**Hand-over after the visit to the postal operator's parcel hub**

The national post wants a low robot that drives under a loaded pallet stand, lifts it, carries it and sets it down, because staff now pull the stands by hand. It buys by open tender: 1,000 robots a year, with a ceiling of €13,000 each. Our factory cost must stay under €8,500.

**Load.** 600 kg, with its centre up to 0.5 m above the stand's underside and 100 mm off the middle, any way.

**Stands (fixed).** 1,300 mm square, flat underside 290 mm above the floor, 1,150 mm clear between the legs both ways. The robot must turn under a lifted stand while the stand keeps its heading. Carried feet clear the floor by 20 mm.

**Site (fixed).** Code labels on the floor and under the middle of each stand. The 48 V charging docks have two sprung pins, 52 mm apart and 104 mm up.

**Work.**
- About 100 moves in an 8-hour shift on one charge, with no daily greasing
- 1.8 m/s laden, and a stop from full speed within 2.5 m on the level
- Lift in 5 s; quarter turn of a laden stand in 3 s
- Ramps to 2.5 degrees, floor joints with 5 mm steps
- Cardboard dust, and wet tyres near the dock doors

**Safety and service.** ISO 3691-4 applies, as people walk the same aisles. The battery must come out with the load plate in place. A dead robot must be towed clear without lifting gear. Own mass at most 165 kg, the limit of their service tables.

**Our side.** We are a sheet-metal and machining shop. There is €60,000 for all plastic tooling, and two welders a shift.

---

**What the stand and the load ask for**

The robot must be well under 290 mm high when lowered, and must turn inside 1,150 mm. I take 950 × 650 mm over the bumpers and 260 mm lowered. With the wheels on the middle line, the body sweeps a 1,010 mm circle and the aligned plate 1,017 mm. A 60 mm stroke brings the plate to 320 mm, so the feet rise 30 mm.

The load weighs 5.9 kN. With about 40 kg of frame and turntable, the lift pushes 6.3 kN. Raised, the load's centre is 820 mm above the floor, which makes braking the hard case.

**Keeping grip without tipping**

Drive wheels fixed between four fixed casters would hang free over a 5 mm hollow. Sprung drive wheels also fail. A laden tyre needs about 820 N, and two springs of that force push 1,640 N, more than the empty robot's 1,450 N.

So each drive wheel shares a rocker with a front caster. The rocker turns on a pivot 195 mm ahead of the axle and needs no springs. With 600 kg on, a tyre carries 820 N, a front caster 1,560 N and a rear caster 1,280 N. The casters are rated at 300 kg. Rubber buffers touch after 2.5 degrees of swing and end it at 3.5.

The pivots are also the forward tipping line, 82 mm high. With the load 100 mm forward, the load alone tips at 9.81 × (195 − 100) / (820 − 82) = 1.26 m/s². The robot's own weight adds to that.

**Wheel drives**

Each 750 W motor gives 2.39 Nm. Through 15:1 at 90% that is 32 Nm, or 711 N at two 180 mm wheels. At 748 kg laden this brakes at 0.95 m/s², below the tipping figure, and stops the robot from the capped 1.8 m/s in 1.7 m. A 2.5 degree ramp takes 748 × 9.81 × sin 2.5° = 320 N and leaves 391 N for rolling.

**Lifting round a clear view**

Labels on the floor and under the stand must both be read on the middle axis, so no screw can stand there. Four corner screws would keep the plate level, but they need four nuts, four sets of bearings and a drive to join them. The cost aim rules that out.

I use one 32 × 10 ball screw, 190 mm behind the middle, and let a linkage keep the plate level. Four folding pairs of 90 mm links swing between 35 and 65 degrees, which gives the 60 mm. Side bars join the knees and carry pitch. Two torque tubes join the front links left to right and carry roll. The screw pushes through a crowned end, and its guides hang on a ball joint, so neither takes the tilting moment.

A 400 W motor with 25:1 gearing gives 1.27 × 25 × 2π / 0.01 × 0.75 = 15.0 kN against 6.3 kN, at 20 mm/s. A ball screw runs back under load, so the motor has a power-off brake.

**Turning under the stand**

A slewing ring with a 220 mm bore keeps the view open. A laden stand taken as a 1.3 m square block has 600 × 2 × 1.3² / 12 = 169 kg m². A quarter turn in 3 s needs 0.70 rad/s², or 118 Nm before friction. A 30:1 gearbox and an 18 to 126 tooth mesh give 208 Nm at 85 degrees/s.

The top plate is 10 mm 6061, 850 × 600 mm, with two ribs under its long sides. I estimate at most 3.9 mm of sag at the corners, to be tested.

**Steel below, aluminium above**

Two welders must finish four or five chassis a day. The upright plates are therefore laser cut with tenons that stand in slots of the 5 mm floor plate or the base plate, so the parts place themselves. The 10 mm base plate is welded in and its bed is milled afterwards, so welding distortion does not reach the hinges.

Rockers, upper frame, wheel hubs and screw housing are sand cast in A356. Most are thick shapes with bosses or lugs that would take many welds in steel, and aluminium helps the 165 kg limit. The screw housing's feet are hard to feed through the lugs, so chills go under their soles. Links and pivot blocks are investment cast steel, because forks and eyes come nearly to size. Hinge pins are hardened 42CrMo4 in PTFE-lined bushes, which need no grease.

**Skins within €60,000**

Injection moulds for covers over 600 mm wide would take most of the tooling money. Fascias, flanks and top covers are vacuum formed in 3 mm ABS and routed. Both fascias share one tool, and so do both flanks. That needs open shapes without undercuts, and oversize screw holes for the scatter. Only the gear guard and the corner lenses are injection moulded.

**Power, stopping and rescue**

The 48 V, 24 Ah battery sits between the front casters. Over 8 hours it allows 24 × 48 / 8 = 144 W on average. Two dual servo drives serve all four motors.

A safety controller reads the scanner, the stop buttons, the safety edges and both wheels' own encoders, and alone feeds the wheel brakes. For a dead robot, a portable pack plugs into a socket in the left flank (seen from the front), a key button frees the wheel brakes, and a slot in the floor takes a tow hook.

The main power cables run along the left web and most signals along the right. Free loops serve the rockers and the lift. Folded arches keep wet dirt from the tyres off the electrics.

**Building it and opening it again**

The chassis is welded, milled and coated. The rocker units are lowered in and pinned, then the bolted web ties close the frame above the motors. Screw jack, linkage, battery, upper frame and slewing ring follow, then electrics, skins and the top plate.

The covers slide out lengthwise under the plate. The battery leaves forward with the lift down, once front cover, front panel, fascia, scanner deck and strap are off.

**Check against the brief**

- **600 kg, offset 100 mm:** met for lift force and normal braking with the full load; braking with part loads and the strength of frame and linkage are to be tested. The casters' 2,943 N is shown only for a centred load, at 1,560 N; the worst corner, with the load 100 mm off and braking, has to be worked out. If the wheels lock on a floor with friction 0.8, the rear can lift once the load is more than 75 mm forward (estimate). So the wheel brakes are ordered with at most 2 Nm, and the drives are set to no more per motor when they brake or set off backward: 2 × 2 × 15 / (0.9 × 0.09 × 748) = 0.99 m/s², a fifth under the 1.26 for tipping and enough for the stop below. Holding the laden robot on a ramp takes 320 × 0.09 / (2 × 15) = 0.96 Nm of it. A 300 kg load brakes at 1.65 m/s², and relies on the robot's own weight not to tip.
- **Stand:** met, at 260 mm under 290 and 1,017 mm inside 1,150.
- **Feet clear by 20 mm:** missed at the foot of a ramp, and to be tested on the level. They rise 30 mm, but the plate's sag (an estimated 3.9 mm at its corners) and the linkage's play take more at the feet, which stand outside the plate. The leading feet are 650 − 290 = 360 mm ahead of where the front casters touch the floor, so a 2.5 degree ramp takes 360 × tan 2.5° = 16 mm. The lift needs more stroke, or the post must agree to less there; this is still open.
- **Speed:** met at the capped 1.8 m/s, but missed near the dock doors, where the cap must be lower. At 3,000 rpm the motors would give 1.88 m/s.
- **Stop within 2.5 m:** to be tested. From 1.88 m/s, braking would take 1.9 m and leave 0.6 m, or 0.3 s, for the scanner and the controls to respond. The drives are therefore capped at the 1.8 m/s asked, which brakes in 1.8² / (2 × 0.95) = 1.7 m and leaves 0.8 m, or 0.4 s. Braking also needs a friction of 711 / 1,640 = 0.43 at the tyres, which wet ones may not give. Near the dock doors the cap must be lower still, by grip measured wet with the load 100 mm back, where the tyres carry least.
- **Lift and quarter turn:** met, 3 s and about 2.3 s before friction.
- **8 hours, 100 moves a shift:** to be tested.
- **No daily greasing:** met for the hinges, which run dry. The slewing ring, ball screw, guides and gears do need grease, and their intervals are to be tested.
- **Dust and wet:** to be tested.
- **Ramps:** met on torque, 320 of 711 N. The grip this needs, 320 / 1,640 = 0.20 before rolling, is to be tested on wet tyres.
- **5 mm steps:** missed from a standstill. I expect the laden 75 mm casters to climb only 2 mm from rest, and to need about 0.3 m/s for 5 mm. The cause is the forward pivots, which leave the tyres little load, and it stays open. After a stop at a joint, the robot must back off and take it at 0.3 m/s or more, which is still to be programmed and tested laden. Backing off has to wait for the rear scanner.
- **Labels and dock pins:** met for the pins, with contacts 52 mm apart and 104 mm up. The cameras see both labels on the middle axis, but reading them from 74 and 129 mm is to be tested.
- **ISO 3691-4:** missed in reverse and in turns on the spot. The scanner looks forward only, and the safety edges are too thin to stop the robot by touch. Ahead, the carried stand's legs reach into the scanner's view, and its fields round them have to be worked out. The roof opening keeps 25 mm from the lift, but finger traps of 5 to 13 mm remain inside it. Scanners must cover all sides, which adds cost, and room for a rear one has to be found, as the charging contacts and the lift motor stand in its way. A bellows must close the roof opening round the lift, and come loose from the covers with the lift down so that they still slide out; its folded height has to be worked out. The safety controller's settings are still to be written and tested.
- **Battery with the plate on:** met as drawn, its top passing at 208 mm under the plate at 250; to be tested again with the bellows.
- **Towing:** missed if the 24 V supply or the safety controller has failed, since the wheel brakes are freed through them alone. The brakes need a hand release within reach from outside. Its path to them has to be worked out, as they sit between the webs and swing with the rockers.
- **Mass:** met as drawn. The drawn pieces add up to about 148 kg; the 17 kg left must cover cables, more scanners, bellows and hand release, still to be weighed.
- **Cost and tooling:** not costed. Parts, plastic tools and welding hours must be worked out against €8,500, €60,000 and two welders. One screw, two dual drives, formed skins and the self-placing chassis serve it.

The model that follows doesn't yet have the scanners for the other sides, the bellows or the hand release. These hold up its release, and so do the feet's clearance on ramps, the start at 5 mm steps, the lower cap near the dock doors and the safety controller's settings.

design.py (build123d, millimetres) builds the pieces and their assembly, and ends with product, the parts list, where each made piece names the folder of its shop programs. Its other words: bodies: what moves as one, the first standing still; joins: how the copies of a body hold; joints: a tree, each at 0 in the pose drawn; stops: copies that meet at the end of a range; loops: pins that close a linkage; couples: gears, screws, belts and cables; rolls: how it runs on the floor; order: each copy with the way it comes from, and how far; show: about six seconds of the product at work; along: threaded on before the wire is fixed; bends: pressed aside as the other moves; carries: the load of its use; yearly: how many are made in a year; spec: the ratings, loads, sizes and flows of such a product; drives: what moves each axis; tools: tool points with their payload; unit: two parts of one bought reducer or screw; harnesses: wires and cables with their ends, holds and runs, cut to length. Part 1 of 4:

FILE: design.py
"""Under-ride lifting warehouse robot for 600 kg, drawn with its lift raised. The front is toward -y."""

import math
from functools import cache

from build123d import *


CUT, KEEP = Mode.SUBTRACT, Mode.INTERSECT
SIDES = (1, -1)
CORNERS = [(1, -1), (-1, -1), (1, 1), (-1, 1)]  # front right, front left, rear right, rear left
PLAN, SIDE, FRONT = Plane.XY, Plane.YZ, Plane.XZ


def sin(degrees):
    return math.sin(math.radians(degrees))


def cos(degrees):
    return math.cos(math.radians(degrees))


def tan(degrees):
    return math.tan(math.radians(degrees))


def circle_of(count, diameter, start=0, centre=(0, 0)):
    return [(centre[0] + diameter / 2 * cos(start + 360 * k / count), centre[1] + diameter / 2 * sin(start + 360 * k / count)) for k in range(count)]


def four(width, length, centre=(0, 0)):
    return [(centre[0] + i * width / 2, centre[1] + j * length / 2) for i, j in CORNERS]


def both_sides(points):
    """The points, then their mirror images in reverse, so that half an outline gives the whole."""
    return [*points, *((-x, y) for x, y in reversed(points))]


# Metric screws
PITCH = {3: 0.5, 4: 0.7, 5: 0.8, 6: 1, 8: 1.25, 12: 1.75}
CLEAR = {3: 3.4, 4: 4.5, 5: 5.5, 6: 6.6, 8: 9, 12: 13.5}
WASHER_T = 1.6

EDGE_BREAK = 0.3  # on the cut edges of floor plate, scanner deck and plate ribs that a hand meets

# Skin
HALF_WIDTH, HALF_LENGTH, BOW_R, CORNER_R, WALL = 322, 472, 700, 60, 3
BOW_Y = BOW_R - HALF_LENGTH
SKIRT_Z, CREASE_Z, BELT_Z, ROOF_Z, SEAM_Y, SEAM = 44, 126, 139, 198, 362, 0.6
SKIN = ((0, SKIRT_Z), (2, CREASE_Z), (6, BELT_Z))  # inset, height
RECESS_R, RECESS_X, RECESS_Z, RUNOUT_RISE, RUNOUT_BEVEL = 688, 248, 103, 10, 55
TONGUE_Z, TONGUE_TIP, TONGUE_ROOT, TONGUE_BEVEL = 76, 62, 98, 30
WINDOW, WINDOW_Z = (80, 34), 104
CONTROL_X, CONTROL_Z = 184, 76
HATCH, HATCH_X = (108, 44), 170  # openings behind the end panels
LENS_X, LENS_Y, LENS_Z = 262, 372, (46, 64)
LENS_LIP, LIP_Y, LIP_Z, LIP_LEAN = 1.2, 371, 70, 5  # behind the fascia
PANEL_T, PANEL_SCREW_X, SKIN_SCREW_Z = 2, 236, (58, 90)
FORMED_PLAY = 0.4  # room for the scatter of a formed wall
PANEL_R = RECESS_R + FORMED_PLAY + PANEL_T
DISPLAY, DISPLAY_HOLE = (72, 46), (62, 38)
NUMBER_X, NUMBER_Z, NUMBER_T = (-146, -92), (55, 91), 1
BUTTON_X = (-203, -167, -131)
FIELD_X, FIELD_Y, SIDE_SCREW_Y = 313, 275, 250  # sunk field of the side panels
VENT, VENT_Y, VENT_Z = (6, 36), range(140, 225, 14), 74
SERVICE_WINDOW, SERVICE_Y = (72, 44), 190  # main switch and rescue socket, in the left flank
COVER_INSET, ROOF_HALF_WIDTH, ROOF_HALF_LENGTH, ROOF_R = 5, 313, 449, 10
SLOT_X, SLOT_Z = 292, 187
# The opening's edge stays a finger's 25 mm (ISO 13854) from all that sinks through it
ROOF_OPENING = both_sides([(177, -252), (177, -184), (212, -184), (212, 154), (170, 154), (127, 208), (127, 298)])
BUMPER = ((0, 20), (-3, 23), (-3, 28), (0, 31), (0, 33), (-3, 36), (-3, 40), (0, 43))  # inset, height
RAIL_T, RAIL_Z, RAIL_INSET, RAIL_END, EDGE_LEAD = 3, (21, 41), 6.5, 3, (60, 35)  # the rails that carry the safety edges
TAB, TAB_T, TAB_HOLE, TAB_X, TAB_Y = 24, 3, 6, 150, (158, 222)  # their tabs under the floor; the holes give 1 mm each way
SILL_X, SILL_T, SILL_L = 307, 5, 272  # the bars that back the rails beside the wheels

# Chassis
FLOOR_T, FLOOR_Z, FLOOR_INSET, CAMERA_HOLE, WHEEL_WELL, TOW_SLOT, TOW_Y = 5, 30, 12, 80, (120, 168), (56, 14), 416
TENON_L, TENON_H, SLOT_PLAY = 10, 4, 0.2  # each welded piece stands in slots
TENON_Z = FLOOR_Z - TENON_H
STRIP_T = 3  # thick enough to be tapped
WEB_X, WEB_T, WEB_TOP, WEB_TENONS, WEB_TIE_Y = 200, 5, 167, (68, 230), 125
WEB_CROWN = [(145, WEB_TOP), (52, WEB_TOP), (52, FLOOR_Z)]
CROSS_WEB_Y, CROSS_WEB_TOP, CROSS_WEB_END, CROSS_TENONS, GROMMET_D, GROMMETS = -188, 86, 62, (-140, 0, 140), 20, [(-16, 54), (16, 54)]
TIE_T, TIE_Y, TIE_Z, TIE_SCREWS, TIE_SLOTS = 8, 110, (148, 172), [(y, 158) for y in (62, 80, 98)], both_sides([(-45, 161)])
CASTER_X, CASTER_Y, CASTER_H, CASTER_D, CASTER_TRAIL, CASTER_WELL = 200, 330, 100, 75, 25, 140
CASTER_PLATE, CASTER_HOLES = (96, 86), four(76, 66)
TOWER_T, TOWER_R, TOWER_HALF, TOWER_Y, TOWER_TENON, BULKHEAD_TENONS = 8, 12, 75, (258, 376), 366, (-60, 60)
TOWER_Z = CASTER_H + TOWER_T
TOWER = both_sides([(-TOWER_HALF, TENON_Z), (-TOWER_HALF, TOWER_Z - TOWER_T / 2)])
BAY_X, BAY_TENONS, BAY_TIE_Z = 161.5, (-50, 50), 88
HOOD_X, HOOD_Y, HOOD_Z, HOOD_L, HOOD_SCREWS = BAY_X + (WEB_T + STRIP_T) / 2, -302, 135, 120, both_sides([(40, 120)])
HOOD = [(HOOD_X, 111), (HOOD_X, HOOD_Z - STRIP_T / 2), (304, HOOD_Z - STRIP_T / 2)]
UNIT_W, UNIT_Y, TOWER_TIES = 126, (274, 346), [(-56, 368), (56, 368)]
UNIT_PITCH = (112, 86)
UNIT_HOLES = four(*UNIT_PITCH, (0, sum(UNIT_Y) / 2))
BRACKET_T, BRACKET_TOP, END_POST_Y, POST_TENONS, TIE_POST = 5, 100, 445, (-25, 25), (85, 396)
COVER_POSTS, DECK_POSTS, POST_AF = both_sides([(190, -379), (296, -104), (296, 104), (296, 300)]), both_sides([(212, -401)]), 12

# Running gear
# Each rocker is a bogie with a drive wheel at one end and a front caster at the other; the chassis rests on the two pivots and the rear casters.
# With 600 kg on, a tyre carries 820 N, a front caster 1560 N and a rear caster 1280 N.
TRACK, WHEEL_D, WHEEL_W, HUB_D, HUB_WEB, HUB_PAD = 556, 180, 50, 165, (33, 39), (31, 41)
AXLE_Z, WHEEL_X = WHEEL_D / 2, (TRACK - WHEEL_W) / 2
WHEEL_PILOT, WHEEL_HOLES = 40, circle_of(6, 62)
GEARBOX_PILOT, GEARBOX_HOLES, GEARBOX_EYE, SAFETY_OUTLET = 90, circle_of(6, 108), 128, -170
ROCKER_X, ROCKER_Y, ROCKER_Z, ROCKER_T, ROCKER_SWING, ROCKER_HUB = 240, -195, 82, 20, 3.5, (38, 46)
ROCKER_BEAM, ROCKER_TAIL = (54, 108), 20
NECK_W, NECK_RISE, NECK_R = 60, 7, 12  # the crown over the neck between caster pad and beam, and the throat under it
FRONT_CASTER_Y, CASTER_PAD, FRONT_WELL, FRONT_WELL_Y = -315, 16, 152, -312
# A rocker's tail meets a buffer after 2.5 degrees, and squeezes it by a third at the end of the swing.
BUFFER_H, BUFFER_TIP, BUFFER_Y, FREE_SWING = 15, 18, 110, 2.5
BUFFER_GAP = round((BUFFER_Y - ROCKER_Y) * tan(FREE_SWING), 1)
TAIL_Z = FLOOR_Z + BUFFER_H + BUFFER_GAP
YOKE_Z, YOKE_GAP, YOKE_BAR, YOKE_T = TAIL_Z + ROCKER_TAIL + BUFFER_GAP + BUFFER_H, 28, 14, 20
YOKE_FEET, YOKE_TAP = both_sides([((YOKE_GAP + YOKE_BAR) / 2, 0)]), 14
ARCH_T, ARCH_X, ARCH_Y, ARCH_Z, ARCH_EAVE, ARCH_FOOT, ARCH_TOE = 1.5, (246, SILL_X - 0.5), 96, (FLOOR_Z + 4, ROOF_Z - WALL - 1), 122, (271, 288), 116
ARCH, ARCH_SCREWS = [(ARCH_X[1], -ARCH_Y), (ARCH_X[0], -ARCH_Y), (ARCH_X[0], ARCH_Y), (ARCH_X[1], ARCH_Y)], [(sum(ARCH_FOOT) / 2, s * 109) for s in SIDES]
CHEEK_T, CHEEK_GAP, CHEEK_FOOT, CHEEK_R = 10, 50, 60, 22
FLANGE_FACE, HOOD_HOLES = WHEEL_X + HUB_PAD[0] - ROCKER_X + ROCKER_T / 2, four(*UNIT_PITCH, (ROCKER_X, 0))

# Linkage
BASE_T, BED_CUT, BED_R = 10, 2, 25
BED = both_sides([(172, -182), (172, 246), (115, 246), (115, 370), (63, 370), (63, 424)])  # milled after welding, 6 mm or more from all that stands on the floor plate
WING_X, WING_Y, WING_Z, BED_CLAMPS = (160, 283), (-231, -88), FLOOR_Z + BASE_T, [(186, -135), (186, 190)]  # the chassis is bolted to the mill through these
MOTOR_BAY, LOCK_WELL = (68, 50), 84  # room for the wheel motors as they droop, and for the lock screw's head as it turns
BASE_Z = WING_Z - BED_CUT
BLOCK_H, BLOCK_FOOT, BLOCK_HOLES, BLOCK_DOWELS = 22, 10, four(32, 60), [(0, 30), (0, -30)]
LINK_L, LINK_X, HINGE_Y, LINK_ANGLE, STROKE, OVERRUN = 90, 126, (-140, 110), 65, 60, 2
EYE_R, TONGUE_W, FORK_GAP, FORK_W, PIN_D, BUSH_D = 18, 20, 21, 44, 20, 23
PIN_FIT, GROOVE_D, GROOVE_W, PIN_END = 19.97, 19, 1.3, 4  # f7, a slip fit in 20 H7 and in the bushes; grooves to DIN 471
PIN_HEAD, PIN_FLAT, PIN_RELIEF, KEEPER_R, KEEPER_NOTCH = (26, 3), 11.6, 19.6, 14.5, 7.2
HINGE_Z = BASE_Z + BLOCK_H
KNEE_OUT, KNEE_Z = LINK_L * cos(LINK_ANGLE), HINGE_Z + LINK_L * sin(LINK_ANGLE)
TOP_Z = 2 * KNEE_Z - HINGE_Z
HINGES = [(i, HINGE_Y[j > 0]) for i, j in CORNERS]
BAR_T, BAR_GAP, BAR_EYE, BAR_SPAN, KEEPER_ANGLES = 10, FORK_W + 0.6, 16, HINGE_Y[1] - HINGE_Y[0], (75, 180)
KNEE_GRIP, ROCKER_GRIP = BAR_GAP + 2 * BAR_T, CHEEK_GAP + 2 * CHEEK_T
TUBE_D, TUBE_WALL, TUBE_L, TUBE_AT, TUBE_BOSS, TUBE_CORE, TUBE_SEAT = 35, 3, 284, 48, (46, 40), 32, 35.3
CAP_X, CAP_L, CAP_COLLAR, CAP_D, CAP_SEAT = 148.5, 36.5, (32, 12), 22, 21
CAP_RECESS = (PIN_HEAD[0] + 0.2, LINK_X + FORK_W / 2 + PIN_HEAD[1] - CAP_X)

# Lift drive
# The linkage alone holds the deck level. The screw pushes through a crowned end and the guides hang on one ball joint, so neither takes its tilting moment.
MODULE, LIFT_TEETH, BACKLASH = 2.5, 50, 0.15
SCREW_Y, SCREW_D, SCREW_LEAD, SCREW_Z, JOURNAL_D, CROWN_R = 190, 32, 10, (104, 249), 25, 250
THRUST_D, THRUST_Z, THRUST_BORE, THRUST_HOLES, CROSS_PIN_D, CROSS_PIN_Z = 48, (234, 256), JOURNAL_D + 1, circle_of(4, 37, 45), 8, 241
THRUST_FIT, COLLAR_D, COLLAR_T, STOP_RING_Z = THRUST_D - 0.15, 37, 8, SCREW_Z[0] + OVERRUN
LIFT_MOTOR_Y = SCREW_Y + MODULE * LIFT_TEETH
GEAR_Z, GEAR_BORE, GEAR_RECESS, GEAR_PILOT, GEAR_SEAT, GEAR_HOLES = (42, 58), 38, (62, 6), 57, 55, circle_of(6, 48)
BEARING_ID, BEARING_OD, BEARING_W, SHOULDER_D, SHOULDER_Z = 60, 95, 23, 86, (97, 118)  # ISO 355, 32012
CUP_SEAT = BEARING_OD - 0.07  # R7, still tight in warm aluminium
SHAFT_HEAD, SHAFT_TOP = 80, 160
NUT_D, NUT_Z, NUT_FLATS, NUT_HOLES = 50, (110, 172), 62, [place for k, place in enumerate(circle_of(8, 65)) if k % 4]  # DIN 69051-5, form B
LOCK_HOLES = circle_of(11, 70, 30)  # with the six places of the gear, the bearings are set in steps of 0.03
HOUSING_D, HOUSING_Z, HOUSING_X, HOUSING_SEAT, HOUSING_HOLES = 110, (62, 150), 101, 68, four(172, 36, (0, -19))
LUG_X, LUG_Y, LUG_Z = 55, (16, 30), (106, 173)
GUIDE_X, GUIDE_H, GUIDE_Z, GUIDE_L, GUIDE_W = 78, 28, 112, 69, 20  # size 20 low profile rail
GUIDE_HOLES = four(32, 32, (0, GUIDE_Z + GUIDE_L / 2))
CARRIER_Y, CARRIER_T, CARRIER_Z, RAIL_SHOULDER = SCREW_Y + LUG_Y[1] + GUIDE_H, 15, (GUIDE_Z - OVERRUN, 243), 2
CARRIER_BACK = CARRIER_Y - RAIL_SHOULDER + CARRIER_T
BALL_Y, BALL_Z, BALL, BALL_RING = CARRIER_BACK - CARRIER_T / 2, 254, (12, 10), (22, 7)  # ISO 12240-1, GE12
STUD_BORE, BALL_SEAT = 8.4, BALL_RING[0] - 0.03  # P7
RAIL_SCREW_Z, RAIL_SINK, VANE_SCREW_Z, BEAM_Z = (147, 207), 7, (132, 162), 112
LIFT_MOTOR_TURN, LIFT_MOTOR_Z, LIFT_MOTOR_W, LIFT_GLANDS, GLAND_OUT = 35, 146, 60, [(72, 160), (92, 160)], 46  # the motor lies toward the right rear, over the corner of a caster tower
MOTOR_PLATE_Z, MOTOR_PILOT, SPACER_HOLES, LIFT_FLANGE_PCD = (62, 70), 70, both_sides([(65, -38), (30, 70)]), 90
LIFT_MOTOR_HOLES, LIFT_FLANGE_TAPS = circle_of(4, LIFT_FLANGE_PCD, LIFT_MOTOR_TURN), circle_of(4, LIFT_FLANGE_PCD)
LIFT_BOLTS = [(x, SCREW_Y + y) for x, y in HOUSING_HOLES] + [(x, LIFT_MOTOR_Y + y) for x, y in SPACER_HOLES]
STRIP_Z = BASE_Z + STRIP_T / 2
SENSOR_BRACKET, SENSOR_SCREW_Y, SENSOR_FOOT = [(92, STRIP_Z), (117.5, STRIP_Z), (117.5, 120)], (277, 289), [(102, 278), (102, 292)]

# Turntable
PLATE, PLATE_R, PLATE_Z, PLATE_HOLE = (600, 850), 30, (310, 320), 100
PLATE_CHAMFER = 0.5  # round the rim and the camera's opening, on both faces
RIB_X, RIB_L, RIB_W, RIB_H, RIB_TIP, RIB_FLAT, RIB_SEAT, RIB_SCREWS = 249, 760, 60, 15, 5, 240, 7, range(-300, 301, 120)
RIB_HOLES = [(s * RIB_X, y) for s in SIDES for y in RIB_SCREWS]
FRAME_Z, PAD_Z, SEAT_Z, FRAME_HOLE, SEAT_D, DRAFT = (246, 264), 244, 275, 200, 262, 2  # pads and seat
FRAME = both_sides([(72, -220), (141, -168), (141, 146), (100, 196), (100, 274)])
FRAME_EDGE, FIXTURE_HOLES = 271.5, both_sides([(70, -125), (75, 135)])
LUG_ROOT_R = (10, 5)  # toward the middle of the frame, where the links put the root in tension, and toward its ends
RING_TEETH, PINION_TEETH, RING_BORE, RACE_D = 126, 18, 220, 266
INNER_HOLES, OUTER_HOLES = circle_of(12, 240, 15), circle_of(12, 288, 15)
PINION_Y, PINION_Z, PINION_BORE, KEY_W, KEYWAY = -MODULE * (RING_TEETH + PINION_TEETH) / 2, (278, 303), 16, 5, 10.3  # DIN 6885
TURN_PILOT, TURN_HOLES, HOME = 50, circle_of(4, 70, 45), (-60, -192)
GUARD_R, GUARD_NOSE, GUARD_TOP, GUARD_HOLES = 166, 33, 304, four(246, 256)
GUARD_SLOT = 5.5  # radial slots under the screw heads take up the moulding's shrinkage and keep it centred
PORT_D, PORT_Z, PORT_ANGLES = 10, 288, (160, 169)  # the teeth are greased through these
ELBOW, ELBOW_W, NIPPLE_Z, NIPPLE_L = (143, 102), 12, 286, 45
GREASE_D, GALLERY_D, GREASE_Z, GREASE_PORT, GREASE_MOUTH = 4.2, 6.8, 254, (72, ELBOW[1]), ELBOW[0] + 16  # passages from the nipples to the raceway
CABLE_BRACKET, CABLE_BRACKET_SCREWS = [(-223, 264), (-223, 179), (-172, 179)], [(-20, 200), (0, 222)]
LOBE_AT, LOBE_D, TURN_BLANKS = (-131, 210), 30, [(23, 202, 42), (68, 211, 39)]  # a spare cable entry, and the screws that close the gearmotor's spare threads

# Electrics
BATTERY_X, BATTERY_Y, BATTERY_Z, SHEET_T = 156, (-383, -233), (FLOOR_Z, 188), 2  # 7.4 litres
BATTERY_SOCKET, BMS_SOCKET = (-105, 112), (135, 122)
STRAP_W, STRAP_Z, STRAP_SCREWS, STRAP_SLOT, FOAM_T, BACKSTOP_T = 40, BATTERY_Z[1] + 3, [(0, -410)], 11, 3, 4
STRAP = [(-422, FLOOR_Z + 1), (-384, FLOOR_Z + 1), (-384, STRAP_Z), (-228, STRAP_Z)]
BRIDGE_Z, BRIDGE_SCREWS = 116, four(30, 118)
BRIDGE = both_sides([(-68, STRIP_Z), (-37, STRIP_Z), (-37, BRIDGE_Z + STRIP_T / 2)])
CAMERA_EARS = [(22, 22), (-22, -22)]
DECK = [(-470, BELT_Z + STRIP_T / 2), (-389, BELT_Z + STRIP_T / 2), (-389, 191)]
SCANNER_Y, SCANNER_Z, SCANNER_NECK, SCANNER_HOLES, HANGER_HOLES = -428, 90, 56, four(88, 40), both_sides([(20, 12)])
HANGER = [(SHEET_T / 2 - END_POST_Y, 112), (SHEET_T / 2 - END_POST_Y, SCANNER_Z - SHEET_T / 2), (-408, SCANNER_Z - SHEET_T / 2)]
TRAY, TRAY_Y, TRAY_SCREWS = [(206, 106), (206, 127), (304, 127)], (-240, -112), [(-125, 115), (-195, 115)]
CONTROLLER, CONTROLLER_AT, CONTROLLER_HOLES, BOARD_T = (86, 124), (259, -176, 134), four(76, 114), 1.6
SAFETY_AT, SAFETY_SIZE, SAFETY_HOLES, KEY_SOCKET, WHEEL_SOCKETS = (248, 183), (62, 90, 80), [(0, 52), (0, -52)], (-20, -26), [(-18, 36), (14, 36)]
SERVICE_X, SERVICE_W, SERVICE_FOOT, SERVICE_SCREWS = WALL + 1.5 - FIELD_X, 84, 52, [(-290, SERVICE_Y + s * 18) for s in SIDES]
SERVICE = [(SERVICE_X, 102), (SERVICE_X, FLOOR_Z + SHEET_T / 2), (-282, FLOOR_Z + SHEET_T / 2)]
SWITCH_Z, SWITCH_MOUTH, SWITCH_HOLES, SWITCH_STUDS, SWITCH_BACK = 83, (32, 17), both_sides([(26.2, 0)]), both_sides([(24.6, 0)]), -50
RESCUE_Z, RESCUE_MOUTH, RESCUE_HOLES = 61, (19, 11.5), both_sides([(14, 0)])  # XT60
POWER_BOARD, POWER_BOARD_Y, POWER_BOARD_Z, FUSE_PEGS = (150, 130), 310, 118, [(30, -41), (43.5, 15), (66, -24)]
LIGHT_BOARD, LIGHT_BOARD_Z, LIGHT_OUT, LIGHT_SPACER = (48, 56), 76, 38, 3
TIE_BASE_H = 5
CONTACT_X, CONTACT_D, CONTACT_T, CONTACT_L, BLOCK_T, POST_SCREW_X = 26, 20, 3, 35, 20, 9


# Features. Each works on the part that is being built.

def prism(sketch, start, end, on=PLAN, mode=Mode.ADD, taper=0):
    extrude(on.offset(start) * sketch, abs(end - start), dir=on.z_dir * (1 if end > start else -1), taper=taper, mode=mode)


def block(x, y, z, mode=Mode.ADD):
    with Locations((sum(x) / 2, sum(y) / 2, sum(z) / 2)):
        Box(abs(x[1] - x[0]), abs(y[1] - y[0]), abs(z[1] - z[0]), mode=mode)


def boss(d, start, end, at=((0, 0),), on=PLAN, mode=Mode.ADD):
    with Locations([on.location * Pos(x, y, (start + end) / 2) for x, y in at]):
        Cylinder(d / 2, abs(end - start), mode=mode)


def holes(d, start, end, at=((0, 0),), on=PLAN):
    boss(d, start, end, at, on, CUT)


def turned(profile, at=((0, 0),), on=PLAN, mode=Mode.ADD):
    """A revolved profile of (diameter, height) points."""
    solid = revolve(FRONT * outline([(d / 2, z) for d, z in profile]), Axis.Z, mode=Mode.PRIVATE)
    with Locations([on.location * Pos(x, y) for x, y in at]):
        add(solid, mode=mode)


def blind_taps(d, mouth, end, at=((0, 0),), on=PLAN):
    """Threads from mouth to end, drilled three pitches deeper."""
    way, core = math.copysign(1, end - mouth), d - PITCH[d]
    floor = end + way * 3 * PITCH[d]
    turned([(0, mouth), (d, mouth), (d, end), (core, end), (core, floor), (0, floor + way * 0.3 * core)], at, on, CUT)


def countersinks(d, mouth, end, at, on=PLAN):
    """Through holes for ISO 10642 screws."""
    head = 2.24 * d
    turned([(0, mouth), (head, mouth), (CLEAR[d], mouth + math.copysign((head - CLEAR[d]) / 2, end - mouth)), (CLEAR[d], end), (0, end)], at, on, CUT)


def slots(thickness, places, top=FLOOR_Z):
    """For the tenons of plates that lie along the x of these places."""
    with Locations(places):
        Box(TENON_L + 2 * SLOT_PLAY, thickness + 2 * SLOT_PLAY, 2 * top, mode=CUT)


# Sketches

def outline(points, radius=0):
    if sum(a[0] * b[1] - a[1] * b[0] for a, b in zip(points, [*points[1:], points[0]])) < 0:
        points = points[::-1]
    with BuildSketch() as sketch:
        Polygon(*points, align=None)
        if radius:
            fillet(sketch.vertices(), radius)
    return sketch.sketch


def oblong(width, height, radius, at=((0, 0),)):
    with BuildSketch() as sketch:
        with Locations(*at):
            if 2 * radius < min(width, height):
                RectangleRounded(width, height, radius)
            else:
                SlotOverall(max(width, height), min(width, height), rotation=90 * (height > width))
    return sketch.sketch


def tenons(*middles):
    """Points along a plate's lower edge, in rising order."""
    return [(u + s * TENON_L / 2, z) for u in middles for s, z in ((-1, FLOOR_Z), (-1, TENON_Z), (1, TENON_Z), (1, FLOOR_Z))]


def hexagon(across_flats):
    with BuildSketch() as sketch:
        RegularPolygon(across_flats / 2, 6, major_radius=False)
    return sketch.sketch


def blended(points, eyes, radius):
    """A polygon with round eyes (x, y, radius; negative for a bite), and a radius in each corner that is left."""
    with BuildSketch() as sketch:
        if points:
            add(outline(points))
        for x, y, r in eyes:
            with Locations((x, y)):
                Circle(abs(r), mode=Mode.ADD if r > 0 else CUT)
        ways = lambda v: [e.tangent_at(k) for e in sketch.edges() for k in (0, 1) if (e.position_at(k) - Vector(v)).length < 1e-4]
        fillet([v for v in sketch.vertices() if ways(v)[0].cross(ways(v)[1]).length > 0.05], radius)
    return sketch.sketch


def folded(path, thickness, radius):
    """The section of a sheet whose middle follows the path, with square bends of that inside radius."""
    normals = [Vector(a[1] - b[1], b[0] - a[0]).normalized() * thickness / 2 for a, b in zip(path, path[1:])]
    shifts = [normals[0], *(a + b for a, b in zip(normals, normals[1:])), normals[-1]]
    left, right = ([Vector(p) + n * side for p, n in zip(path, shifts)] for side in SIDES)
    with BuildSketch() as sketch:
        add(outline([(p.X, p.Y) for p in left + right[::-1]]))
        for k in range(1, len(path) - 1):
            inner, outer = (left[k], right[k]) if normals[k - 1].cross(normals[k]).Z > 0 else (right[k], left[k])
            fillet(sketch.vertices().sort_by_distance(inner)[0], radius)
            fillet(sketch.vertices().sort_by_distance(outer)[0], radius + thickness)
    return sketch.sketch


def toothed(teeth):
    """A 20 degree involute spur gear with a tooth on +x."""
    pitch = MODULE * teeth / 2
    base, tip, root = pitch * cos(20), pitch + MODULE, pitch - 1.25 * MODULE
    involute = lambda r: math.tan(math.acos(base / r)) - math.acos(base / r)
    half = lambda r: (math.pi * MODULE / 2 - BACKLASH) / (2 * pitch) + involute(pitch) - involute(max(r, base))
    radii = [max(root, base) + (tip - max(root, base)) * k / 4 for k in range(5)]
    point = lambda k, r, side: (r * math.cos(2 * math.pi * k / teeth + side * half(r)), r * math.sin(2 * math.pi * k / teeth + side * half(r)))
    edges = []
    for k in range(teeth):
        for side in SIDES:
            edges.append(Edge.make_spline([Vector(point(k, r, side)) for r in radii]))
            if root < base:
                edges.append(Edge.make_line(point(k, root, side), point(k, base, side)))
        edges += [Edge.make_line(point(k, tip, -1), point(k, tip, 1)), Edge.make_line(point(k, root, 1), point(k + 1, root, -1))]
    return Face(Wire(edges))


def corner_centre(half_width=HALF_WIDTH, half_length=HALF_LENGTH):
    x = half_width - CORNER_R
    return x, half_length - BOW_R + math.sqrt((BOW_R - CORNER_R) ** 2 - x ** 2)


def footprint(inset, half_width=HALF_WIDTH, half_length=HALF_LENGTH):
    """The body in plan: straight sides, bowed ends, round corners."""
    (x, y), r = corner_centre(half_width, half_length), CORNER_R - inset
    angle = math.degrees(math.asin(x / (BOW_R - CORNER_R)))
    u, v = x + r * sin(angle), y + r * cos(angle)
    with BuildSketch() as sketch:
        with BuildLine():
            for s in SIDES:
                Line((s * (x + r), -y), (s * (x + r), y))
                ThreePointArc((u, s * v), (0, s * (half_length - inset)), (-u, s * v))
            for i, j in CORNERS:
                TangentArc((i * (x + r), j * y), (i * u, j * v), tangent=(0, j))
        make_face()
    return sketch.sketch


# Skin

@cache
def hull(depth, rows=SKIN):
    """The body that lies this deep under the skin."""
    with BuildPart() as body:
        loft([(Pos(0, 0, z) * footprint(inset + depth)).face() for inset, z in rows], ruled=True)
    return body.part


@cache
def recess(depth):
    """The bevelled hollow of a fascia, with the tongue left standing in it. Its upper bevel runs out to a point at each end."""
    floor, out, centre = RECESS_R - depth, RECESS_R + 30, [(0, BOW_Y)]
    slant = math.degrees(math.atan2(RECESS_Z - TONGUE_Z, TONGUE_ROOT - TONGUE_TIP))
    flank_y = math.sqrt(RECESS_R ** 2 - ((TONGUE_TIP + TONGUE_ROOT) / 2) ** 2) - BOW_Y
    rise = lambda off: off * tan(TONGUE_BEVEL) + depth / cos(TONGUE_BEVEL)
    vee = lambda z: outline([(0, z), (200, z + 200 * tan(slant)), (-200, z + 200 * tan(slant))])
    with BuildPart() as tongue:
        loft([(FRONT.offset(flank_y + off) * vee(TONGUE_Z - TONGUE_TIP * tan(slant) + rise(off) / cos(slant))).face() for off in (-20, 40)], ruled=True)
        turned([(2 * (RECESS_R - 10), TONGUE_Z + rise(-10)), (2 * (RECESS_R + 35), TONGUE_Z + rise(35)), (2 * (RECESS_R + 35), 160), (2 * (RECESS_R - 10), 160)], centre, mode=KEEP)
    end = math.degrees(math.asin(RECESS_X / RECESS_R))
    way, across = Vector(sin(end + 35), -cos(end + 35)), Vector(cos(end + 35), sin(end + 35))
    foot = Vector(RECESS_X, BOW_Y - RECESS_R * cos(end)) + across * depth
    ledge = lambda x, off: RECESS_Z + 0.5 + (x - RECESS_X) * tan(RUNOUT_RISE) - off * tan(RUNOUT_BEVEL) - 2 * depth
    with BuildPart() as reach:
        prism(outline(both_sides([*((p.X, p.Y) for p in (foot - way * 20, foot + way * 60)), (300, -520)])), -1, 170)
        loft([(FRONT.offset(RECESS_R * cos(end) - BOW_Y + off) * outline(both_sides([(220, ledge(220, off)), (298, ledge(298, off)), (298, 170)]))).face() for off in (-30, 30)], ruled=True)
    with BuildPart() as hollow:
        turned([(2 * floor, 0), (2 * out, 0), (2 * out, RECESS_Z + 30 + depth / cos(45)), (2 * floor, RECESS_Z + depth * tan(22.5))], centre)
        add(reach.part, mode=KEEP)
        add(tongue.part, mode=CUT)
    return hollow.part


def lens_notch(side, play=0):
    low, high = SKIRT_Z - 7, LENS_Z[1] - play
    return outline([(side * x, z) for x, z in ((LENS_X - 2 + play, low), (LENS_X + 3 + play, high), (335, high), (335, low))], 6.5)


@cache
def make_fascia():
    with BuildPart() as piece:
        add(hull(0))
        add(recess(0), mode=CUT)
        rim = [e for e in piece.edges() if math.hypot(e.center().X, e.center().Y - BOW_Y) > RECESS_R + 8 and SKIRT_Z + 10 < e.center().Z < RECESS_Z and abs(e.center().X) < LENS_X]
        fillet(rim, 1.5 * WALL)
        add(hull(WALL) - recess(WALL), mode=CUT)
        block((-400, 400), (-SEAM_Y, -500), (0, BELT_Z - FORMED_PLAY), KEEP)
        prism(oblong(*WINDOW, 4, [(0, WINDOW_Z)]), 400, 500, FRONT, CUT)
        prism(oblong(*HATCH, 4, [(s * HATCH_X, CONTROL_Z) for s in SIDES]), 400, 500, FRONT, CUT)
        for s in SIDES:
            prism(lens_notch(s), LENS_Y, 500, FRONT, CUT)
            holes(CLEAR[5], -5, 5, [(0, z) for z in SKIN_SCREW_Z], Plane(on_bow(s * PANEL_SCREW_X, 0, RECESS_R)))
    return piece.part


def facing(x, y, z, angle):
    """A place with its y upward and its z pointing outward, so many degrees from the front toward the right."""
    return Plane((x, y, z), (cos(angle), sin(angle), 0), (sin(angle), -cos(angle), 0)).location


def bow_angle(x):
    return math.degrees(math.asin(x / PANEL_R))


def on_bow(x, z, radius=PANEL_R):
    angle = bow_angle(x)
    return facing(radius * sin(angle), BOW_Y - radius * cos(angle), z, angle)


def flank(depth, rows=SKIN, half_length=SEAM_Y - SEAM):
    """The side of the body this deep under the skin, with its sunk field."""
    field = lambda out: (SIDE.offset(FIELD_X - depth + out) * outline(both_sides([(FIELD_Y + out + depth * tan(22.5), z) for z in (0, RECESS_Z + out + depth * tan(22.5))]))).face()
    with BuildPart() as body:
        prism(outline([(290, rows[0][1]), *((HALF_WIDTH - inset - depth, z) for inset, z in rows), (290, rows[-1][1])]), -half_length, half_length, FRONT)
        loft([field(0), field(12)], ruled=True, mode=CUT)
    return body.part


def side_panel(*vented_ends):
    add(flank(0))
    add(flank(WALL), mode=CUT)
    prism(oblong(*VENT, 3, [(s * y, VENT_Z) for y in VENT_Y for s in vented_ends]), 300, 330, SIDE, CUT)
    holes(CLEAR[5], 300, 330, [(s * SIDE_SCREW_Y, z) for s in SIDES for z in SKIN_SCREW_Z], SIDE)


@cache
def make_side_panel():
    with BuildPart() as piece:
        side_panel(*SIDES)
    return piece.part


@cache
def make_service_panel():
    """The left flank; it is formed on the same tool as the right one."""
    with BuildPart() as piece:
        side_panel(1)
        prism(oblong(*SERVICE_WINDOW, 4, [(-SERVICE_Y, VENT_Z)]), 300, 330, SIDE, CUT)
    return piece.part


def roof(depth, below=0):
    """The crown this deep under the top cover's skin; it may run on below the rim."""
    rim, share = BELT_Z + SEAM, below / (ROOF_Z - BELT_Z - SEAM)
    narrower, shorter = HALF_WIDTH - COVER_INSET - ROOF_HALF_WIDTH, HALF_LENGTH - COVER_INSET - ROOF_HALF_LENGTH
    section = lambda f: (Pos(0, 0, rim + f * (ROOF_Z - rim)) * footprint(COVER_INSET + depth, HALF_WIDTH - f * narrower, HALF_LENGTH - f * shorter)).face()
    with BuildPart() as body:
        loft([section(-share), section(1 - depth / (ROOF_Z - rim))], ruled=True)
        fillet(body.edges().group_by(Axis.Z)[-1], ROOF_R - depth)
    return body.part


def cover(end):
    """Half of the top cover; it slides out lengthwise from under the plate."""
    with BuildPart() as piece:
        add(roof(0))
        add(roof(WALL, 1), mode=CUT)
        block((-SLOT_X, SLOT_X), (-500, -370), (BELT_Z, SLOT_Z), CUT)
        prism(outline(ROOF_OPENING, 10), 190, 200, mode=CUT)
        holes(CLEAR[6], 194, 200, COVER_POSTS)
        block((-400, 400), (end * SEAM, end * 500), (BELT_Z, 200), KEEP)  # seam between the halves
    return piece.part


@cache
def make_front_cover():
    return cover(-1)


@cache
def make_rear_cover():
    return cover(1)


@cache
def lens_wedge():
    """The body between the ends of the right lens. Both ends lean, because the halves of its mould shut on each other there."""
    low = LENS_Z[0]
    run = (LIP_Z - low) * tan(LIP_LEAN)
    with BuildPart() as body:
        prism(lens_notch(1, 0.2), SEAM_Y, 500, FRONT)
        prism(outline([(LENS_X + 8 - run, low), (340, low), (340, LIP_Z), (LENS_X + 8, LIP_Z)]), SEAM_Y, 500, FRONT)
        prism(outline([(-500, low), (run - LIP_Y, low), (-LIP_Y, LIP_Z), (-500, LIP_Z)]), 200, 400, SIDE, KEEP)
    return body.part


@cache
def make_lens(side=1):
    """A light guide that fills the notch in a corner, with a lip that is bonded behind the fascia. It is gated under its foot, 3 mm above the bumper."""
    with BuildPart() as piece:
        add(hull(0))
        prism(lens_notch(1, 0.2), LENS_Y, 500, FRONT, KEEP)
        prism(outline([(-LENS_Y - 0.1, LENS_Z[0] - 1), (-LENS_Y - 0.6, LIP_Z + 1), (0, LIP_Z + 1), (0, LENS_Z[0] - 1)]), 200, 400, SIDE, CUT)
        add(hull(WALL))
        add(lens_wedge(), mode=KEEP)
        add(hull(WALL + LENS_LIP), mode=CUT)
        if side < 0:
            mirror(about=SIDE, mode=Mode.REPLACE)
    return piece.part


def make_right_lens():
    return make_lens(1)


def make_left_lens():
    return make_lens(-1)


def bowed_sheet(radius, thickness, x, z):
    start, end = bow_angle(x[0]), bow_angle(x[1])
    section = Plane((0, BOW_Y, 0), (sin(start), -cos(start), 0), (-cos(start), -sin(start), 0))
    revolve(section * outline([(radius, z[0]), (radius + thickness, z[0]), (radius + thickness, z[1]), (radius, z[1])]), Axis((0, BOW_Y, 0), (0, 0, 1)), end - start)


def end_panel():
    bowed_sheet(PANEL_R - PANEL_T, PANEL_T, (1 - RECESS_X, RECESS_X - 1), (SKIRT_Z, RECESS_Z - 1))
    prism(outline(both_sides([(TONGUE_TIP, TONGUE_Z - 1.5), (TONGUE_ROOT + 2, RECESS_Z)])), 400, 500, FRONT, CUT)
    holes(22.5, -5, 5, on=Plane(on_bow(CONTROL_X, CONTROL_Z)))  # IEC 60947-5-1, 22 mm
    for s in SIDES:
        holes(CLEAR[4], -5, 5, [(0, z) for z in SKIN_SCREW_Z], Plane(on_bow(s * PANEL_SCREW_X, 0)))


@cache
def make_front_panel():
    with BuildPart() as piece:
        end_panel()
        prism(oblong(*DISPLAY_HOLE, 2), -5, 5, Plane(on_bow(-CONTROL_X, CONTROL_Z)), CUT)
    return piece.part


@cache
def make_rear_panel():
    with BuildPart() as piece:
        end_panel()
        for x in BUTTON_X:
            holes(16.4, -5, 5, on=Plane(on_bow(x, CONTROL_Z)))
    return piece.part


@cache
def make_number_plate():
    with BuildPart() as piece:
        bowed_sheet(PANEL_R, NUMBER_T, NUMBER_X, NUMBER_Z)
    return piece.part


@cache
def make_safety_edge():
    with BuildPart() as piece:
        add(hull(0, BUMPER))
        prism(footprint(RAIL_INSET), 0, 50, mode=CUT)
        block((-400, 400), (-500, -1), (0, 50), KEEP)
    return piece.part


@cache
def make_scanner_deck():
    """Floor and back wall of the scanner slot; its two countersunk screws bring it back to the same place."""
    z = (BELT_Z + STRIP_T, BELT_Z)
    with BuildPart() as piece:
        prism(folded(DECK, STRIP_T, STRIP_T), 2 - SLOT_X, SLOT_X - 2, SIDE)
        prism(footprint(SKIN[-1][0]), 130, 200, mode=KEEP)
        prism(outline(both_sides([(SLOT_X, 130), (SLOT_X, 166), (278, 188), (272, 192)])), 380, 480, FRONT, KEEP)
        countersinks(5, *z, DECK_POSTS)
        holes(CLEAR[4], *z, [(x, SCANNER_Y + y) for x, y in SCANNER_HOLES])
        prism(oblong(SCANNER_NECK + 1, SCANNER_NECK + 51, SCANNER_NECK, [(0, SCANNER_Y - 25)]), *z, mode=CUT)
    return piece.part


@cache
def make_top_plate():
    with BuildPart() as piece:
        prism(oblong(*PLATE, PLATE_R), *PLATE_Z)
        holes(PLATE_HOLE, *PLATE_Z)
        chamfer(piece.faces().filter_by(Axis.Z).edges(), PLATE_CHAMFER)
        countersinks(8, PLATE_Z[1], PLATE_Z[0], OUTER_HOLES)
        holes(4, *PLATE_Z, [HOME])  # for the home switch's target
        holes(6, *PLATE_Z, RIB_HOLES)
    return piece.part


@cache
def make_plate_rib():
    """Bonded and screwed under the top plate, outside the pinion; it carries the plate's ends."""
    top, places = PLATE_Z[0], [(0, y) for y in RIB_SCREWS]
    with BuildPart() as piece:
        prism(outline(both_sides([(RIB_FLAT / 2, top - RIB_H), (RIB_L / 2, top - RIB_TIP), (RIB_L / 2, top)])), -RIB_W / 2, RIB_W / 2, SIDE)
        holes(CLEAR[6], top - RIB_H, top, places)
        holes(11, top - RIB_H, top - RIB_SEAT, places)
    return piece.part


def drum(depth, lean):
    """The gear guard's body, this deep under its outside; it narrows upward by lean."""
    section = lambda z, less: (Pos(0, 0, z) * blended([], [(0, 0, GUARD_R - less), (0, PINION_Y, GUARD_NOSE - less)], 10 + less)).face()
    with BuildPart() as body:
        extrude(section(FRAME_Z[1], depth), GUARD_TOP - FRAME_Z[1], dir=(0, 0, 1), taper=lean)
    return body.part


GUARD_EARS = [Plane((x, y, FRAME_Z[1]), (x, y, 0)) for x, y in GUARD_HOLES]


def guard_slot():
    return oblong(GUARD_SLOT, CLEAR[4], CLEAR[4] / 2)


def guard_moulding():
    with BuildPart() as piece:
        add(drum(0, 1))
        for ear in GUARD_EARS:
            prism(oblong(26, 14, 7, [(-6, 0)]), 0, WALL, ear)
            prism(guard_slot(), 0, WALL, ear, CUT)
        add(drum(WALL, 1), mode=CUT)
    return piece.part


@cache
def make_gear_guard():
    with BuildPart() as piece:
        add(guard_moulding())
        for angle in PORT_ANGLES:
            holes(PORT_D, GUARD_R - 2 * WALL, GUARD_R, on=Plane(facing(0, 0, PORT_Z, angle)))
    return piece.part


@cache
def make_pin_cap():
    (d, t), seat = CAP_COLLAR, CAP_SEAT
    with BuildPart() as piece:
        turned([(CLEAR[6], 0), (d, 0), (d, t - 1), (d - 2, t), (CAP_D, t), (CAP_D, CAP_L - 1.5), (CAP_D - 3, CAP_L), (11, CAP_L), (11, seat), (CLEAR[6], seat)])
        holes(CAP_RECESS[0], 0, CAP_RECESS[1])
    return piece.part


# Chassis

def at_pivots(places):
    return [(s * LINK_X + x, hinge + y) for s, hinge in HINGES for x, y in places]


TAP_ROOM_D, TAP_ROOMS = 10, LIFT_BOLTS + at_pivots(BLOCK_HOLES + BLOCK_DOWELS) + BRIDGE_SCREWS + SENSOR_FOOT  # room for the base plate's taps and reamers


@cache
def make_floor_plate():
    z, lengthwise = (FLOOR_Z - FLOOR_T, FLOOR_Z), Rot(0, 0, 90)
    under = lambda place, u=0: place * Pos(u, 0, -BRACKET_T / 2) * Rot(-90, 0, 0)
    with BuildPart() as piece:
        prism(footprint(FLOOR_INSET), *z)
        prism(oblong(*WHEEL_WELL, 10, [(s * TRACK / 2, 0) for s in SIDES]), *z, mode=CUT)
        prism(oblong(20, SILL_L, 2, both_sides([(SILL_X + 10, 0)])), *z, mode=CUT)
        prism(oblong(20, TAB + 6, 2, four(2 * SILL_X + 14, SILL_L - TAB)), *z, mode=CUT)  # for the beads on the sills' tabs
        holes(CASTER_WELL, *z, both_sides([(CASTER_X, CASTER_Y)]))
        holes(FRONT_WELL, *z, both_sides([(ROCKER_X, FRONT_WELL_Y)]))
        prism(oblong(CASTER_WELL, 92, 5, both_sides([(HALF_WIDTH, FRONT_WELL_Y)])), *z, mode=CUT)
        prism(oblong(*TOW_SLOT, 7, [(0, TOW_Y)]), *z, mode=CUT)  # for the flat hook of a tow strap
        holes(CAMERA_HOLE, *z)
        countersinks(5, *z, FLOOR_SINKS)
        for d, places in FLOOR_TAPS.items():
            holes(d, *z, places)
        holes(TAP_ROOM_D, *z, TAP_ROOMS + both_sides(BED_CLAMPS))
        slots(WEB_T, [place * Pos(0, y) * lengthwise for place in AT["Web"] for y in (-WEB_TENONS[0], *WEB_TENONS)] + [Pos(x, CROSS_WEB_Y - WEB_T / 2) for x in CROSS_TENONS]
              + [tower * Pos(x, TOWER_Y[0] - WEB_T / 2) for tower in TOWERS for x in BULKHEAD_TENONS] + [hood * Pos(BAY_X, y) * lengthwise for hood in HOODS for y in BAY_TENONS])
        slots(TOWER_T, [tower * Pos(s * TOWER_HALF, TOWER_TENON) * lengthwise for tower in TOWERS for s in SIDES])
        slots(BACKSTOP_T, [Pos(x, BATTERY_Y[1] + BACKSTOP_T / 2) for x in POST_TENONS])
        slots(BRACKET_T, [under(place) for place in AT["Skin bracket"]] + [under(END_POST, u) for u in POST_TENONS])
    return piece.part


def web(points):
    prism(outline(points + WEB_CROWN), -WEB_T / 2, WEB_T / 2, SIDE)
    holes(36, -WEB_T, WEB_T, [(88, 114)], SIDE)
    holes(CLEAR[8], -WEB_T, WEB_T, TIE_SCREWS, SIDE)
    holes(7, -WEB_T, WEB_T, [(WEB_TIE_Y, WEB_TOP - 10), (172, 104)], SIDE)  # for cable ties


@cache
def make_web():
    end = TOWER_Y[0] - WEB_T
    with BuildPart() as piece:
        web([*tenons(*WEB_TENONS), (end, FLOOR_Z), (end, 104), (185, 104)])
        prism(oblong(140, 30, 15, [(155, 66)]), -WEB_T, WEB_T, SIDE, CUT)
    return piece.part


@cache
def make_front_web():
    """With its y toward the front. It stands on a wing of the base plate."""
    near, far = -WING_Y[1] - SLOT_PLAY, -WING_Y[0] - 4
    with BuildPart() as piece:
        web([*tenons(WEB_TENONS[0]), (near, FLOOR_Z), (near, WING_Z), (far, WING_Z), (far, 90), (204, 124), (178, 124)])
        holes(34, -WEB_T, WEB_T, [(-ROCKER_Y, ROCKER_Z)], SIDE)
        holes(4, -WEB_T, WEB_T, [(-y, z) for y, z in TRAY_SCREWS], SIDE)
    return piece.part


@cache
def make_cheek():
    """Two carry a rocker's pin; they are reamed in line after welding."""
    half, foot, tenon = CHEEK_T / 2, WING_Z - ROCKER_Z, WING_Z - TENON_H - ROCKER_Z
    with BuildPart() as piece:
        prism(outline(both_sides([(TENON_L / 2, tenon), (TENON_L / 2, foot), (CHEEK_FOOT / 2, foot), (CHEEK_R, CHEEK_R / 2), (CHEEK_R / 2, CHEEK_R)])), -half, half)
        holes(PIN_D, -half, half)
        holes(4, -half, half, [(0, KEEPER_R)])
    return piece.part


@cache
def make_battery_wall():
    """Walls the battery off from a front caster."""
    x = (BAY_X - WEB_T / 2, BAY_X + WEB_T / 2)
    with BuildPart() as piece:
        prism(outline([*tenons(*BAY_TENONS), *both_sides([(HOOD_L / 2, FLOOR_Z), (HOOD_L / 2, HOOD_Z - STRIP_T)])]), *x, SIDE)
        countersinks(5, *x, HOOD_SCREWS, SIDE)
        holes(7, *x, both_sides([(HOOD_L / 2 - 9, BAY_TIE_Z)]), SIDE)
    return piece.part


@cache
def make_caster_hood():
    """Carries a drive or the computer above a front caster."""
    with BuildPart() as piece:
        prism(folded(HOOD, STRIP_T, STRIP_T), -HOOD_L / 2, HOOD_L / 2, FRONT)
        holes(4, HOOD_Z - STRIP_T, HOOD_Z, HOOD_HOLES)
        holes(5, BAY_X, WEB_X, HOOD_SCREWS, SIDE)
    return piece.part

@cache
def make_cross_web():
    """Leads the load of the front links out to the rockers. Its ends stand on the wings, and are low enough for pliers to reach the circlips."""
    y, notch = (-CROSS_WEB_Y, WEB_T - CROSS_WEB_Y), WING_X[0] - 5
    end = [(notch, FLOOR_Z), (notch, WING_Z), (WEB_X, WING_Z), (WEB_X, CROSS_WEB_END), (WEB_X - 15, CROSS_WEB_END), (notch, CROSS_WEB_TOP)]
    with BuildPart() as piece:
        prism(outline([*tenons(*CROSS_TENONS), *both_sides(end)]), *y, FRONT)
        holes(GROMMET_D, *y, GROMMETS, FRONT)
    return piece.part


@cache
def make_web_tie():
    """Closes the gap in the webs above a wheel motor."""
    with BuildPart() as piece:
        prism(oblong(2 * TIE_Y, TIE_Z[1] - TIE_Z[0], 3, [(0, sum(TIE_Z) / 2)]), 0, TIE_T, SIDE)
        holes(8, 0, TIE_T, both_sides(TIE_SCREWS), SIDE)
        holes(7, 0, TIE_T, TIE_SLOTS, SIDE)  # for cable ties
    return piece.part


@cache
def make_bulkhead():
    half = TOWER_HALF + TOWER_T / 2
    with BuildPart() as piece:
        prism(outline([*tenons(*BULKHEAD_TENONS), *both_sides([(half, FLOOR_Z), (half, TOWER_Z - TOWER_R), (half - TOWER_R, TOWER_Z)])]), -TOWER_Y[0], WEB_T - TOWER_Y[0], FRONT)
        holes(42, -TOWER_Y[0], WEB_T - TOWER_Y[0], [(s * 40, 66) for s in SIDES], FRONT)
    return piece.part


@cache
def make_caster_tower():
    with BuildPart() as piece:
        prism(folded(TOWER, TOWER_T, TOWER_R), -TOWER_Y[0], -TOWER_Y[1], FRONT)
        prism(outline([*tenons(TOWER_TENON), *both_sides([(HALF_LENGTH, FLOOR_Z), (HALF_LENGTH, ROOF_Z)])]), -2 * TOWER_HALF, 2 * TOWER_HALF, SIDE, KEEP)
        holes(8, CASTER_H, TOWER_Z, [(x, CASTER_Y + y) for x, y in CASTER_HOLES])
        holes(4, CASTER_H, TOWER_Z, UNIT_HOLES)
        holes(5.5, CASTER_H, TOWER_Z, TOWER_TIES)
        prism(oblong(76, 30, 12, [(sum(TOWER_Y) / 2, 56)]), -TOWER_HALF - TOWER_T, TOWER_HALF + TOWER_T, SIDE, CUT)
    return piece.part


@cache
def make_skin_bracket():
    with BuildPart() as piece:
        prism(outline([*tenons(0), *both_sides([(10, FLOOR_Z), (10, BRACKET_TOP - 3), (7, BRACKET_TOP)])]), -BRACKET_T, 0)
        holes(4, -BRACKET_T, 0, [(0, z) for z in SKIN_SCREW_Z])
    return piece.part


@cache
def make_end_post():
    with BuildPart() as piece:
        prism(outline([*tenons(*POST_TENONS), *both_sides([(35, FLOOR_Z), (35, 45), (16, 80), (16, BELT_Z)])]), -BRACKET_T, 0)
        holes(CLEAR[4], -BRACKET_T, 0, [(s * POST_SCREW_X, WINDOW_Z) for s in SIDES])
    return piece.part


@cache
def make_bumper_rail():
    """It is pushed on from one end of the robot, and can spring open on its way."""
    with BuildPart() as piece:
        prism(footprint(RAIL_INSET), *RAIL_Z)
        prism(footprint(RAIL_INSET + RAIL_T), *RAIL_Z, mode=CUT)
        block((-400, 400), (-500, -RAIL_END), (0, 50), KEEP)
        holes(9, -10, 10, on=Plane(on_bow(*EDGE_LEAD)))
    return piece.part


@cache
def make_wheel_sill():
    """Spans a wheel well behind the rails' ends, and bears on the floor plate's edge at both sides of it. It comes off for a wheel change."""
    with BuildPart() as piece:
        block((SILL_X, SILL_X + SILL_T), (-SILL_L / 2, SILL_L / 2), RAIL_Z)
    return piece.part


@cache
def make_bumper_tab():
    with BuildPart() as piece:
        block((-TAB / 2, TAB / 2), (-TAB / 2, TAB / 2), (0, TAB_T))
        holes(TAB_HOLE, 0, TAB_T)
    return piece.part


def post(top):
    with BuildPart() as piece:
        prism(hexagon(POST_AF), FLOOR_Z, top)
        blind_taps(5, FLOOR_Z, FLOOR_Z + 12)
        blind_taps(5, top, top - 12)
    return piece.part


@cache
def make_cover_post():
    return post(ROOF_Z - WALL)


@cache
def make_deck_post():
    return post(BELT_Z)


# Running gear

def rocker_casting(stock=0):
    """In A356-T6, seen from the side, with the front toward -x; it parts at its middle plane, and suits either side of the robot."""
    (width, length), (hub_d, hub_l), top = CASTER_PLATE, ROCKER_HUB, CASTER_H + CASTER_PAD
    nose, heel, (low, high), tip = FRONT_CASTER_Y - length / 2, FRONT_CASTER_Y + length / 2, ROCKER_BEAM, BUFFER_Y + 13
    throat = (heel + 8, CASTER_H + 0.5)
    crown = [(heel - 60, top - 6), (heel - 60, top - 2), (heel - 8, top + NECK_RISE), (heel + 14, top + NECK_RISE), (heel + 50, top - 2), (heel + 50, top - 6)]
    beam = [(heel - 10, top), (heel - 10, throat[1]), throat, (ROCKER_Y - 30, low), (0, low), (70, TAIL_Z), (tip, TAIL_Z), (tip, TAIL_Z + ROCKER_TAIL),
            (BUFFER_Y - 14, TAIL_Z + ROCKER_TAIL), (30, high), (ROCKER_Y - 15, high), (-236, top)]
    pad = ((CASTER_H - 1.5 * stock, CASTER_H - stock / 2), [(nose, 0), (nose + 2, width / 2), (heel - 1, width / 2), (heel + 1, 0)])
    gusset = ((CASTER_H + 2, CASTER_H + 4), [(heel - 10, 0), (heel - 1, width / 2), (heel + width / 2, 0)])
    with BuildSketch() as flank:
        add(outline(beam))
        fillet(flank.vertices().sort_by_distance(throat)[1:], 3)
        fillet(flank.vertices().sort_by_distance(throat)[0], NECK_R)
    with BuildPart() as piece:
        prism(flank.sketch, 0, ROCKER_T / 2 - 1, taper=DRAFT)
        for d, half, at in ((GEARBOX_EYE, ROCKER_T / 2 + stock, (0, AXLE_Z)), (hub_d, hub_l / 2 + stock, (ROCKER_Y, ROCKER_Z))):
            turned([(0, 0), (d, 0), (d - 2 * half * tan(DRAFT), half), (0, half)], [at])
        for (middle, edge), plan in (pad, gusset):
            with BuildPart():
                prism(outline([(middle, 0), (edge, width / 2), (top - width / 2 * tan(DRAFT), width / 2), (top, 0)]), nose, heel + width / 2, SIDE)
                prism(outline(crown), 0, NECK_W / 2, taper=DRAFT)
                prism(outline(plan), 0, -ROOF_Z, FRONT, KEEP)
        turned([(0, 0), (GEARBOX_PILOT - 6, 0), (GEARBOX_PILOT - 4, ROCKER_T), (0, ROCKER_T)], [(0, AXLE_Z)], mode=CUT)
        mirror(about=PLAN)
    return piece.part


@cache
def make_rocker():
    with BuildPart() as piece:
        add(rocker_casting())
        holes(GEARBOX_PILOT, -ROCKER_T, ROCKER_T, [(0, AXLE_Z)])
        holes(CLEAR[6], -ROCKER_T, ROCKER_T, [(x, AXLE_Z + y) for x, y in GEARBOX_HOLES])
        holes(BUSH_D, -CHEEK_GAP, CHEEK_GAP, [(ROCKER_Y, ROCKER_Z)])
        holes(8, -CASTER_H, -CASTER_H - CASTER_PAD, [(FRONT_CASTER_Y + y, x) for x, y in CASTER_HOLES], FRONT)
    return piece.part


@cache
def make_buffer_yoke():
    """Stands over a rocker's tail; the bump buffer hangs from it."""
    half, top = YOKE_GAP / 2 + YOKE_BAR, YOKE_Z + YOKE_BAR
    with BuildPart() as piece:
        prism(outline(both_sides([(half, FLOOR_Z), (half, top - 8), (half - 8, top)])), -YOKE_T / 2, YOKE_T / 2, FRONT)
        prism(oblong(YOKE_GAP, 2 * (YOKE_Z - FLOOR_Z), 3, [(0, FLOOR_Z)]), -YOKE_T / 2, YOKE_T / 2, FRONT, CUT)
        holes(6, YOKE_Z, top)
        blind_taps(5, FLOOR_Z, FLOOR_Z + YOKE_TAP, YOKE_FEET)
    return piece.part


@cache
def make_wheel_arch():
    """With the cover above it and the side panel beside it, it keeps what the tyre throws from the electrics. The rocker swings under its inner wall."""
    (inner, outer), (low, high), foot = ARCH_X, ARCH_Z, FLOOR_Z + ARCH_T / 2
    with BuildPart() as piece:
        prism(folded(ARCH, ARCH_T, ARCH_T), low, high)
        prism(outline([(WHEEL_X, low), (outer, low), (outer, high - 4), (outer - 4, high), (inner - 5, high), (inner - 5, ARCH_EAVE), (WHEEL_X, ARCH_EAVE)]), -ARCH_TOE, ARCH_TOE, FRONT, KEEP)
        holes(GEARBOX_EYE + 10, inner - ARCH_T, inner + ARCH_T, [(0, AXLE_Z - round(ROCKER_Y * sin(ROCKER_SWING)))], SIDE)
        for s in SIDES:
            prism(folded([(s * ARCH_Y, low + 1), (s * ARCH_Y, foot), (s * ARCH_TOE, foot)], ARCH_T, ARCH_T), *ARCH_FOOT, SIDE)
        holes(CLEAR[4], FLOOR_Z, low, ARCH_SCREWS)
    return piece.part


def hub_profile(stock=0):
    """The wheel hub's section, with stock on the faces that are turned."""
    (w0, w1), (p0, p1), lean = HUB_WEB, HUB_PAD, stock / 2
    return [(WHEEL_PILOT - 2 * stock, p0 - stock), (84 - lean, p0 - stock), (88, w0), (144, w0), (150, w0 - 3), (153, -stock), (HUB_D + 2 * stock, -stock),
            *([(HUB_D + 2 * stock + 2, w0)] if stock else []), (HUB_D + 2 * stock, WHEEL_W + stock),
            (152, WHEEL_W + stock), (150, w1 + 3), (144, w1), (88, w1), (84 - lean, p1 + stock), (WHEEL_PILOT - 2 * stock, p1 + stock),
            *([(WHEEL_PILOT - 2 * stock - 1, w0)] if stock else [])]


@cache
def make_wheel_hub():
    with BuildPart() as piece:
        turned(hub_profile())
        holes(CLEAR[8], *HUB_PAD, WHEEL_HOLES)
    return piece.part


@cache
def make_tyre():
    with BuildPart() as piece:
        turned([(HUB_D, 0), (WHEEL_D - 6, 0), (WHEEL_D - 0.8, 3), (WHEEL_D, WHEEL_W / 2), (WHEEL_D - 0.8, WHEEL_W - 3), (WHEEL_D - 6, WHEEL_W), (HUB_D, WHEEL_W)])
    return piece.part
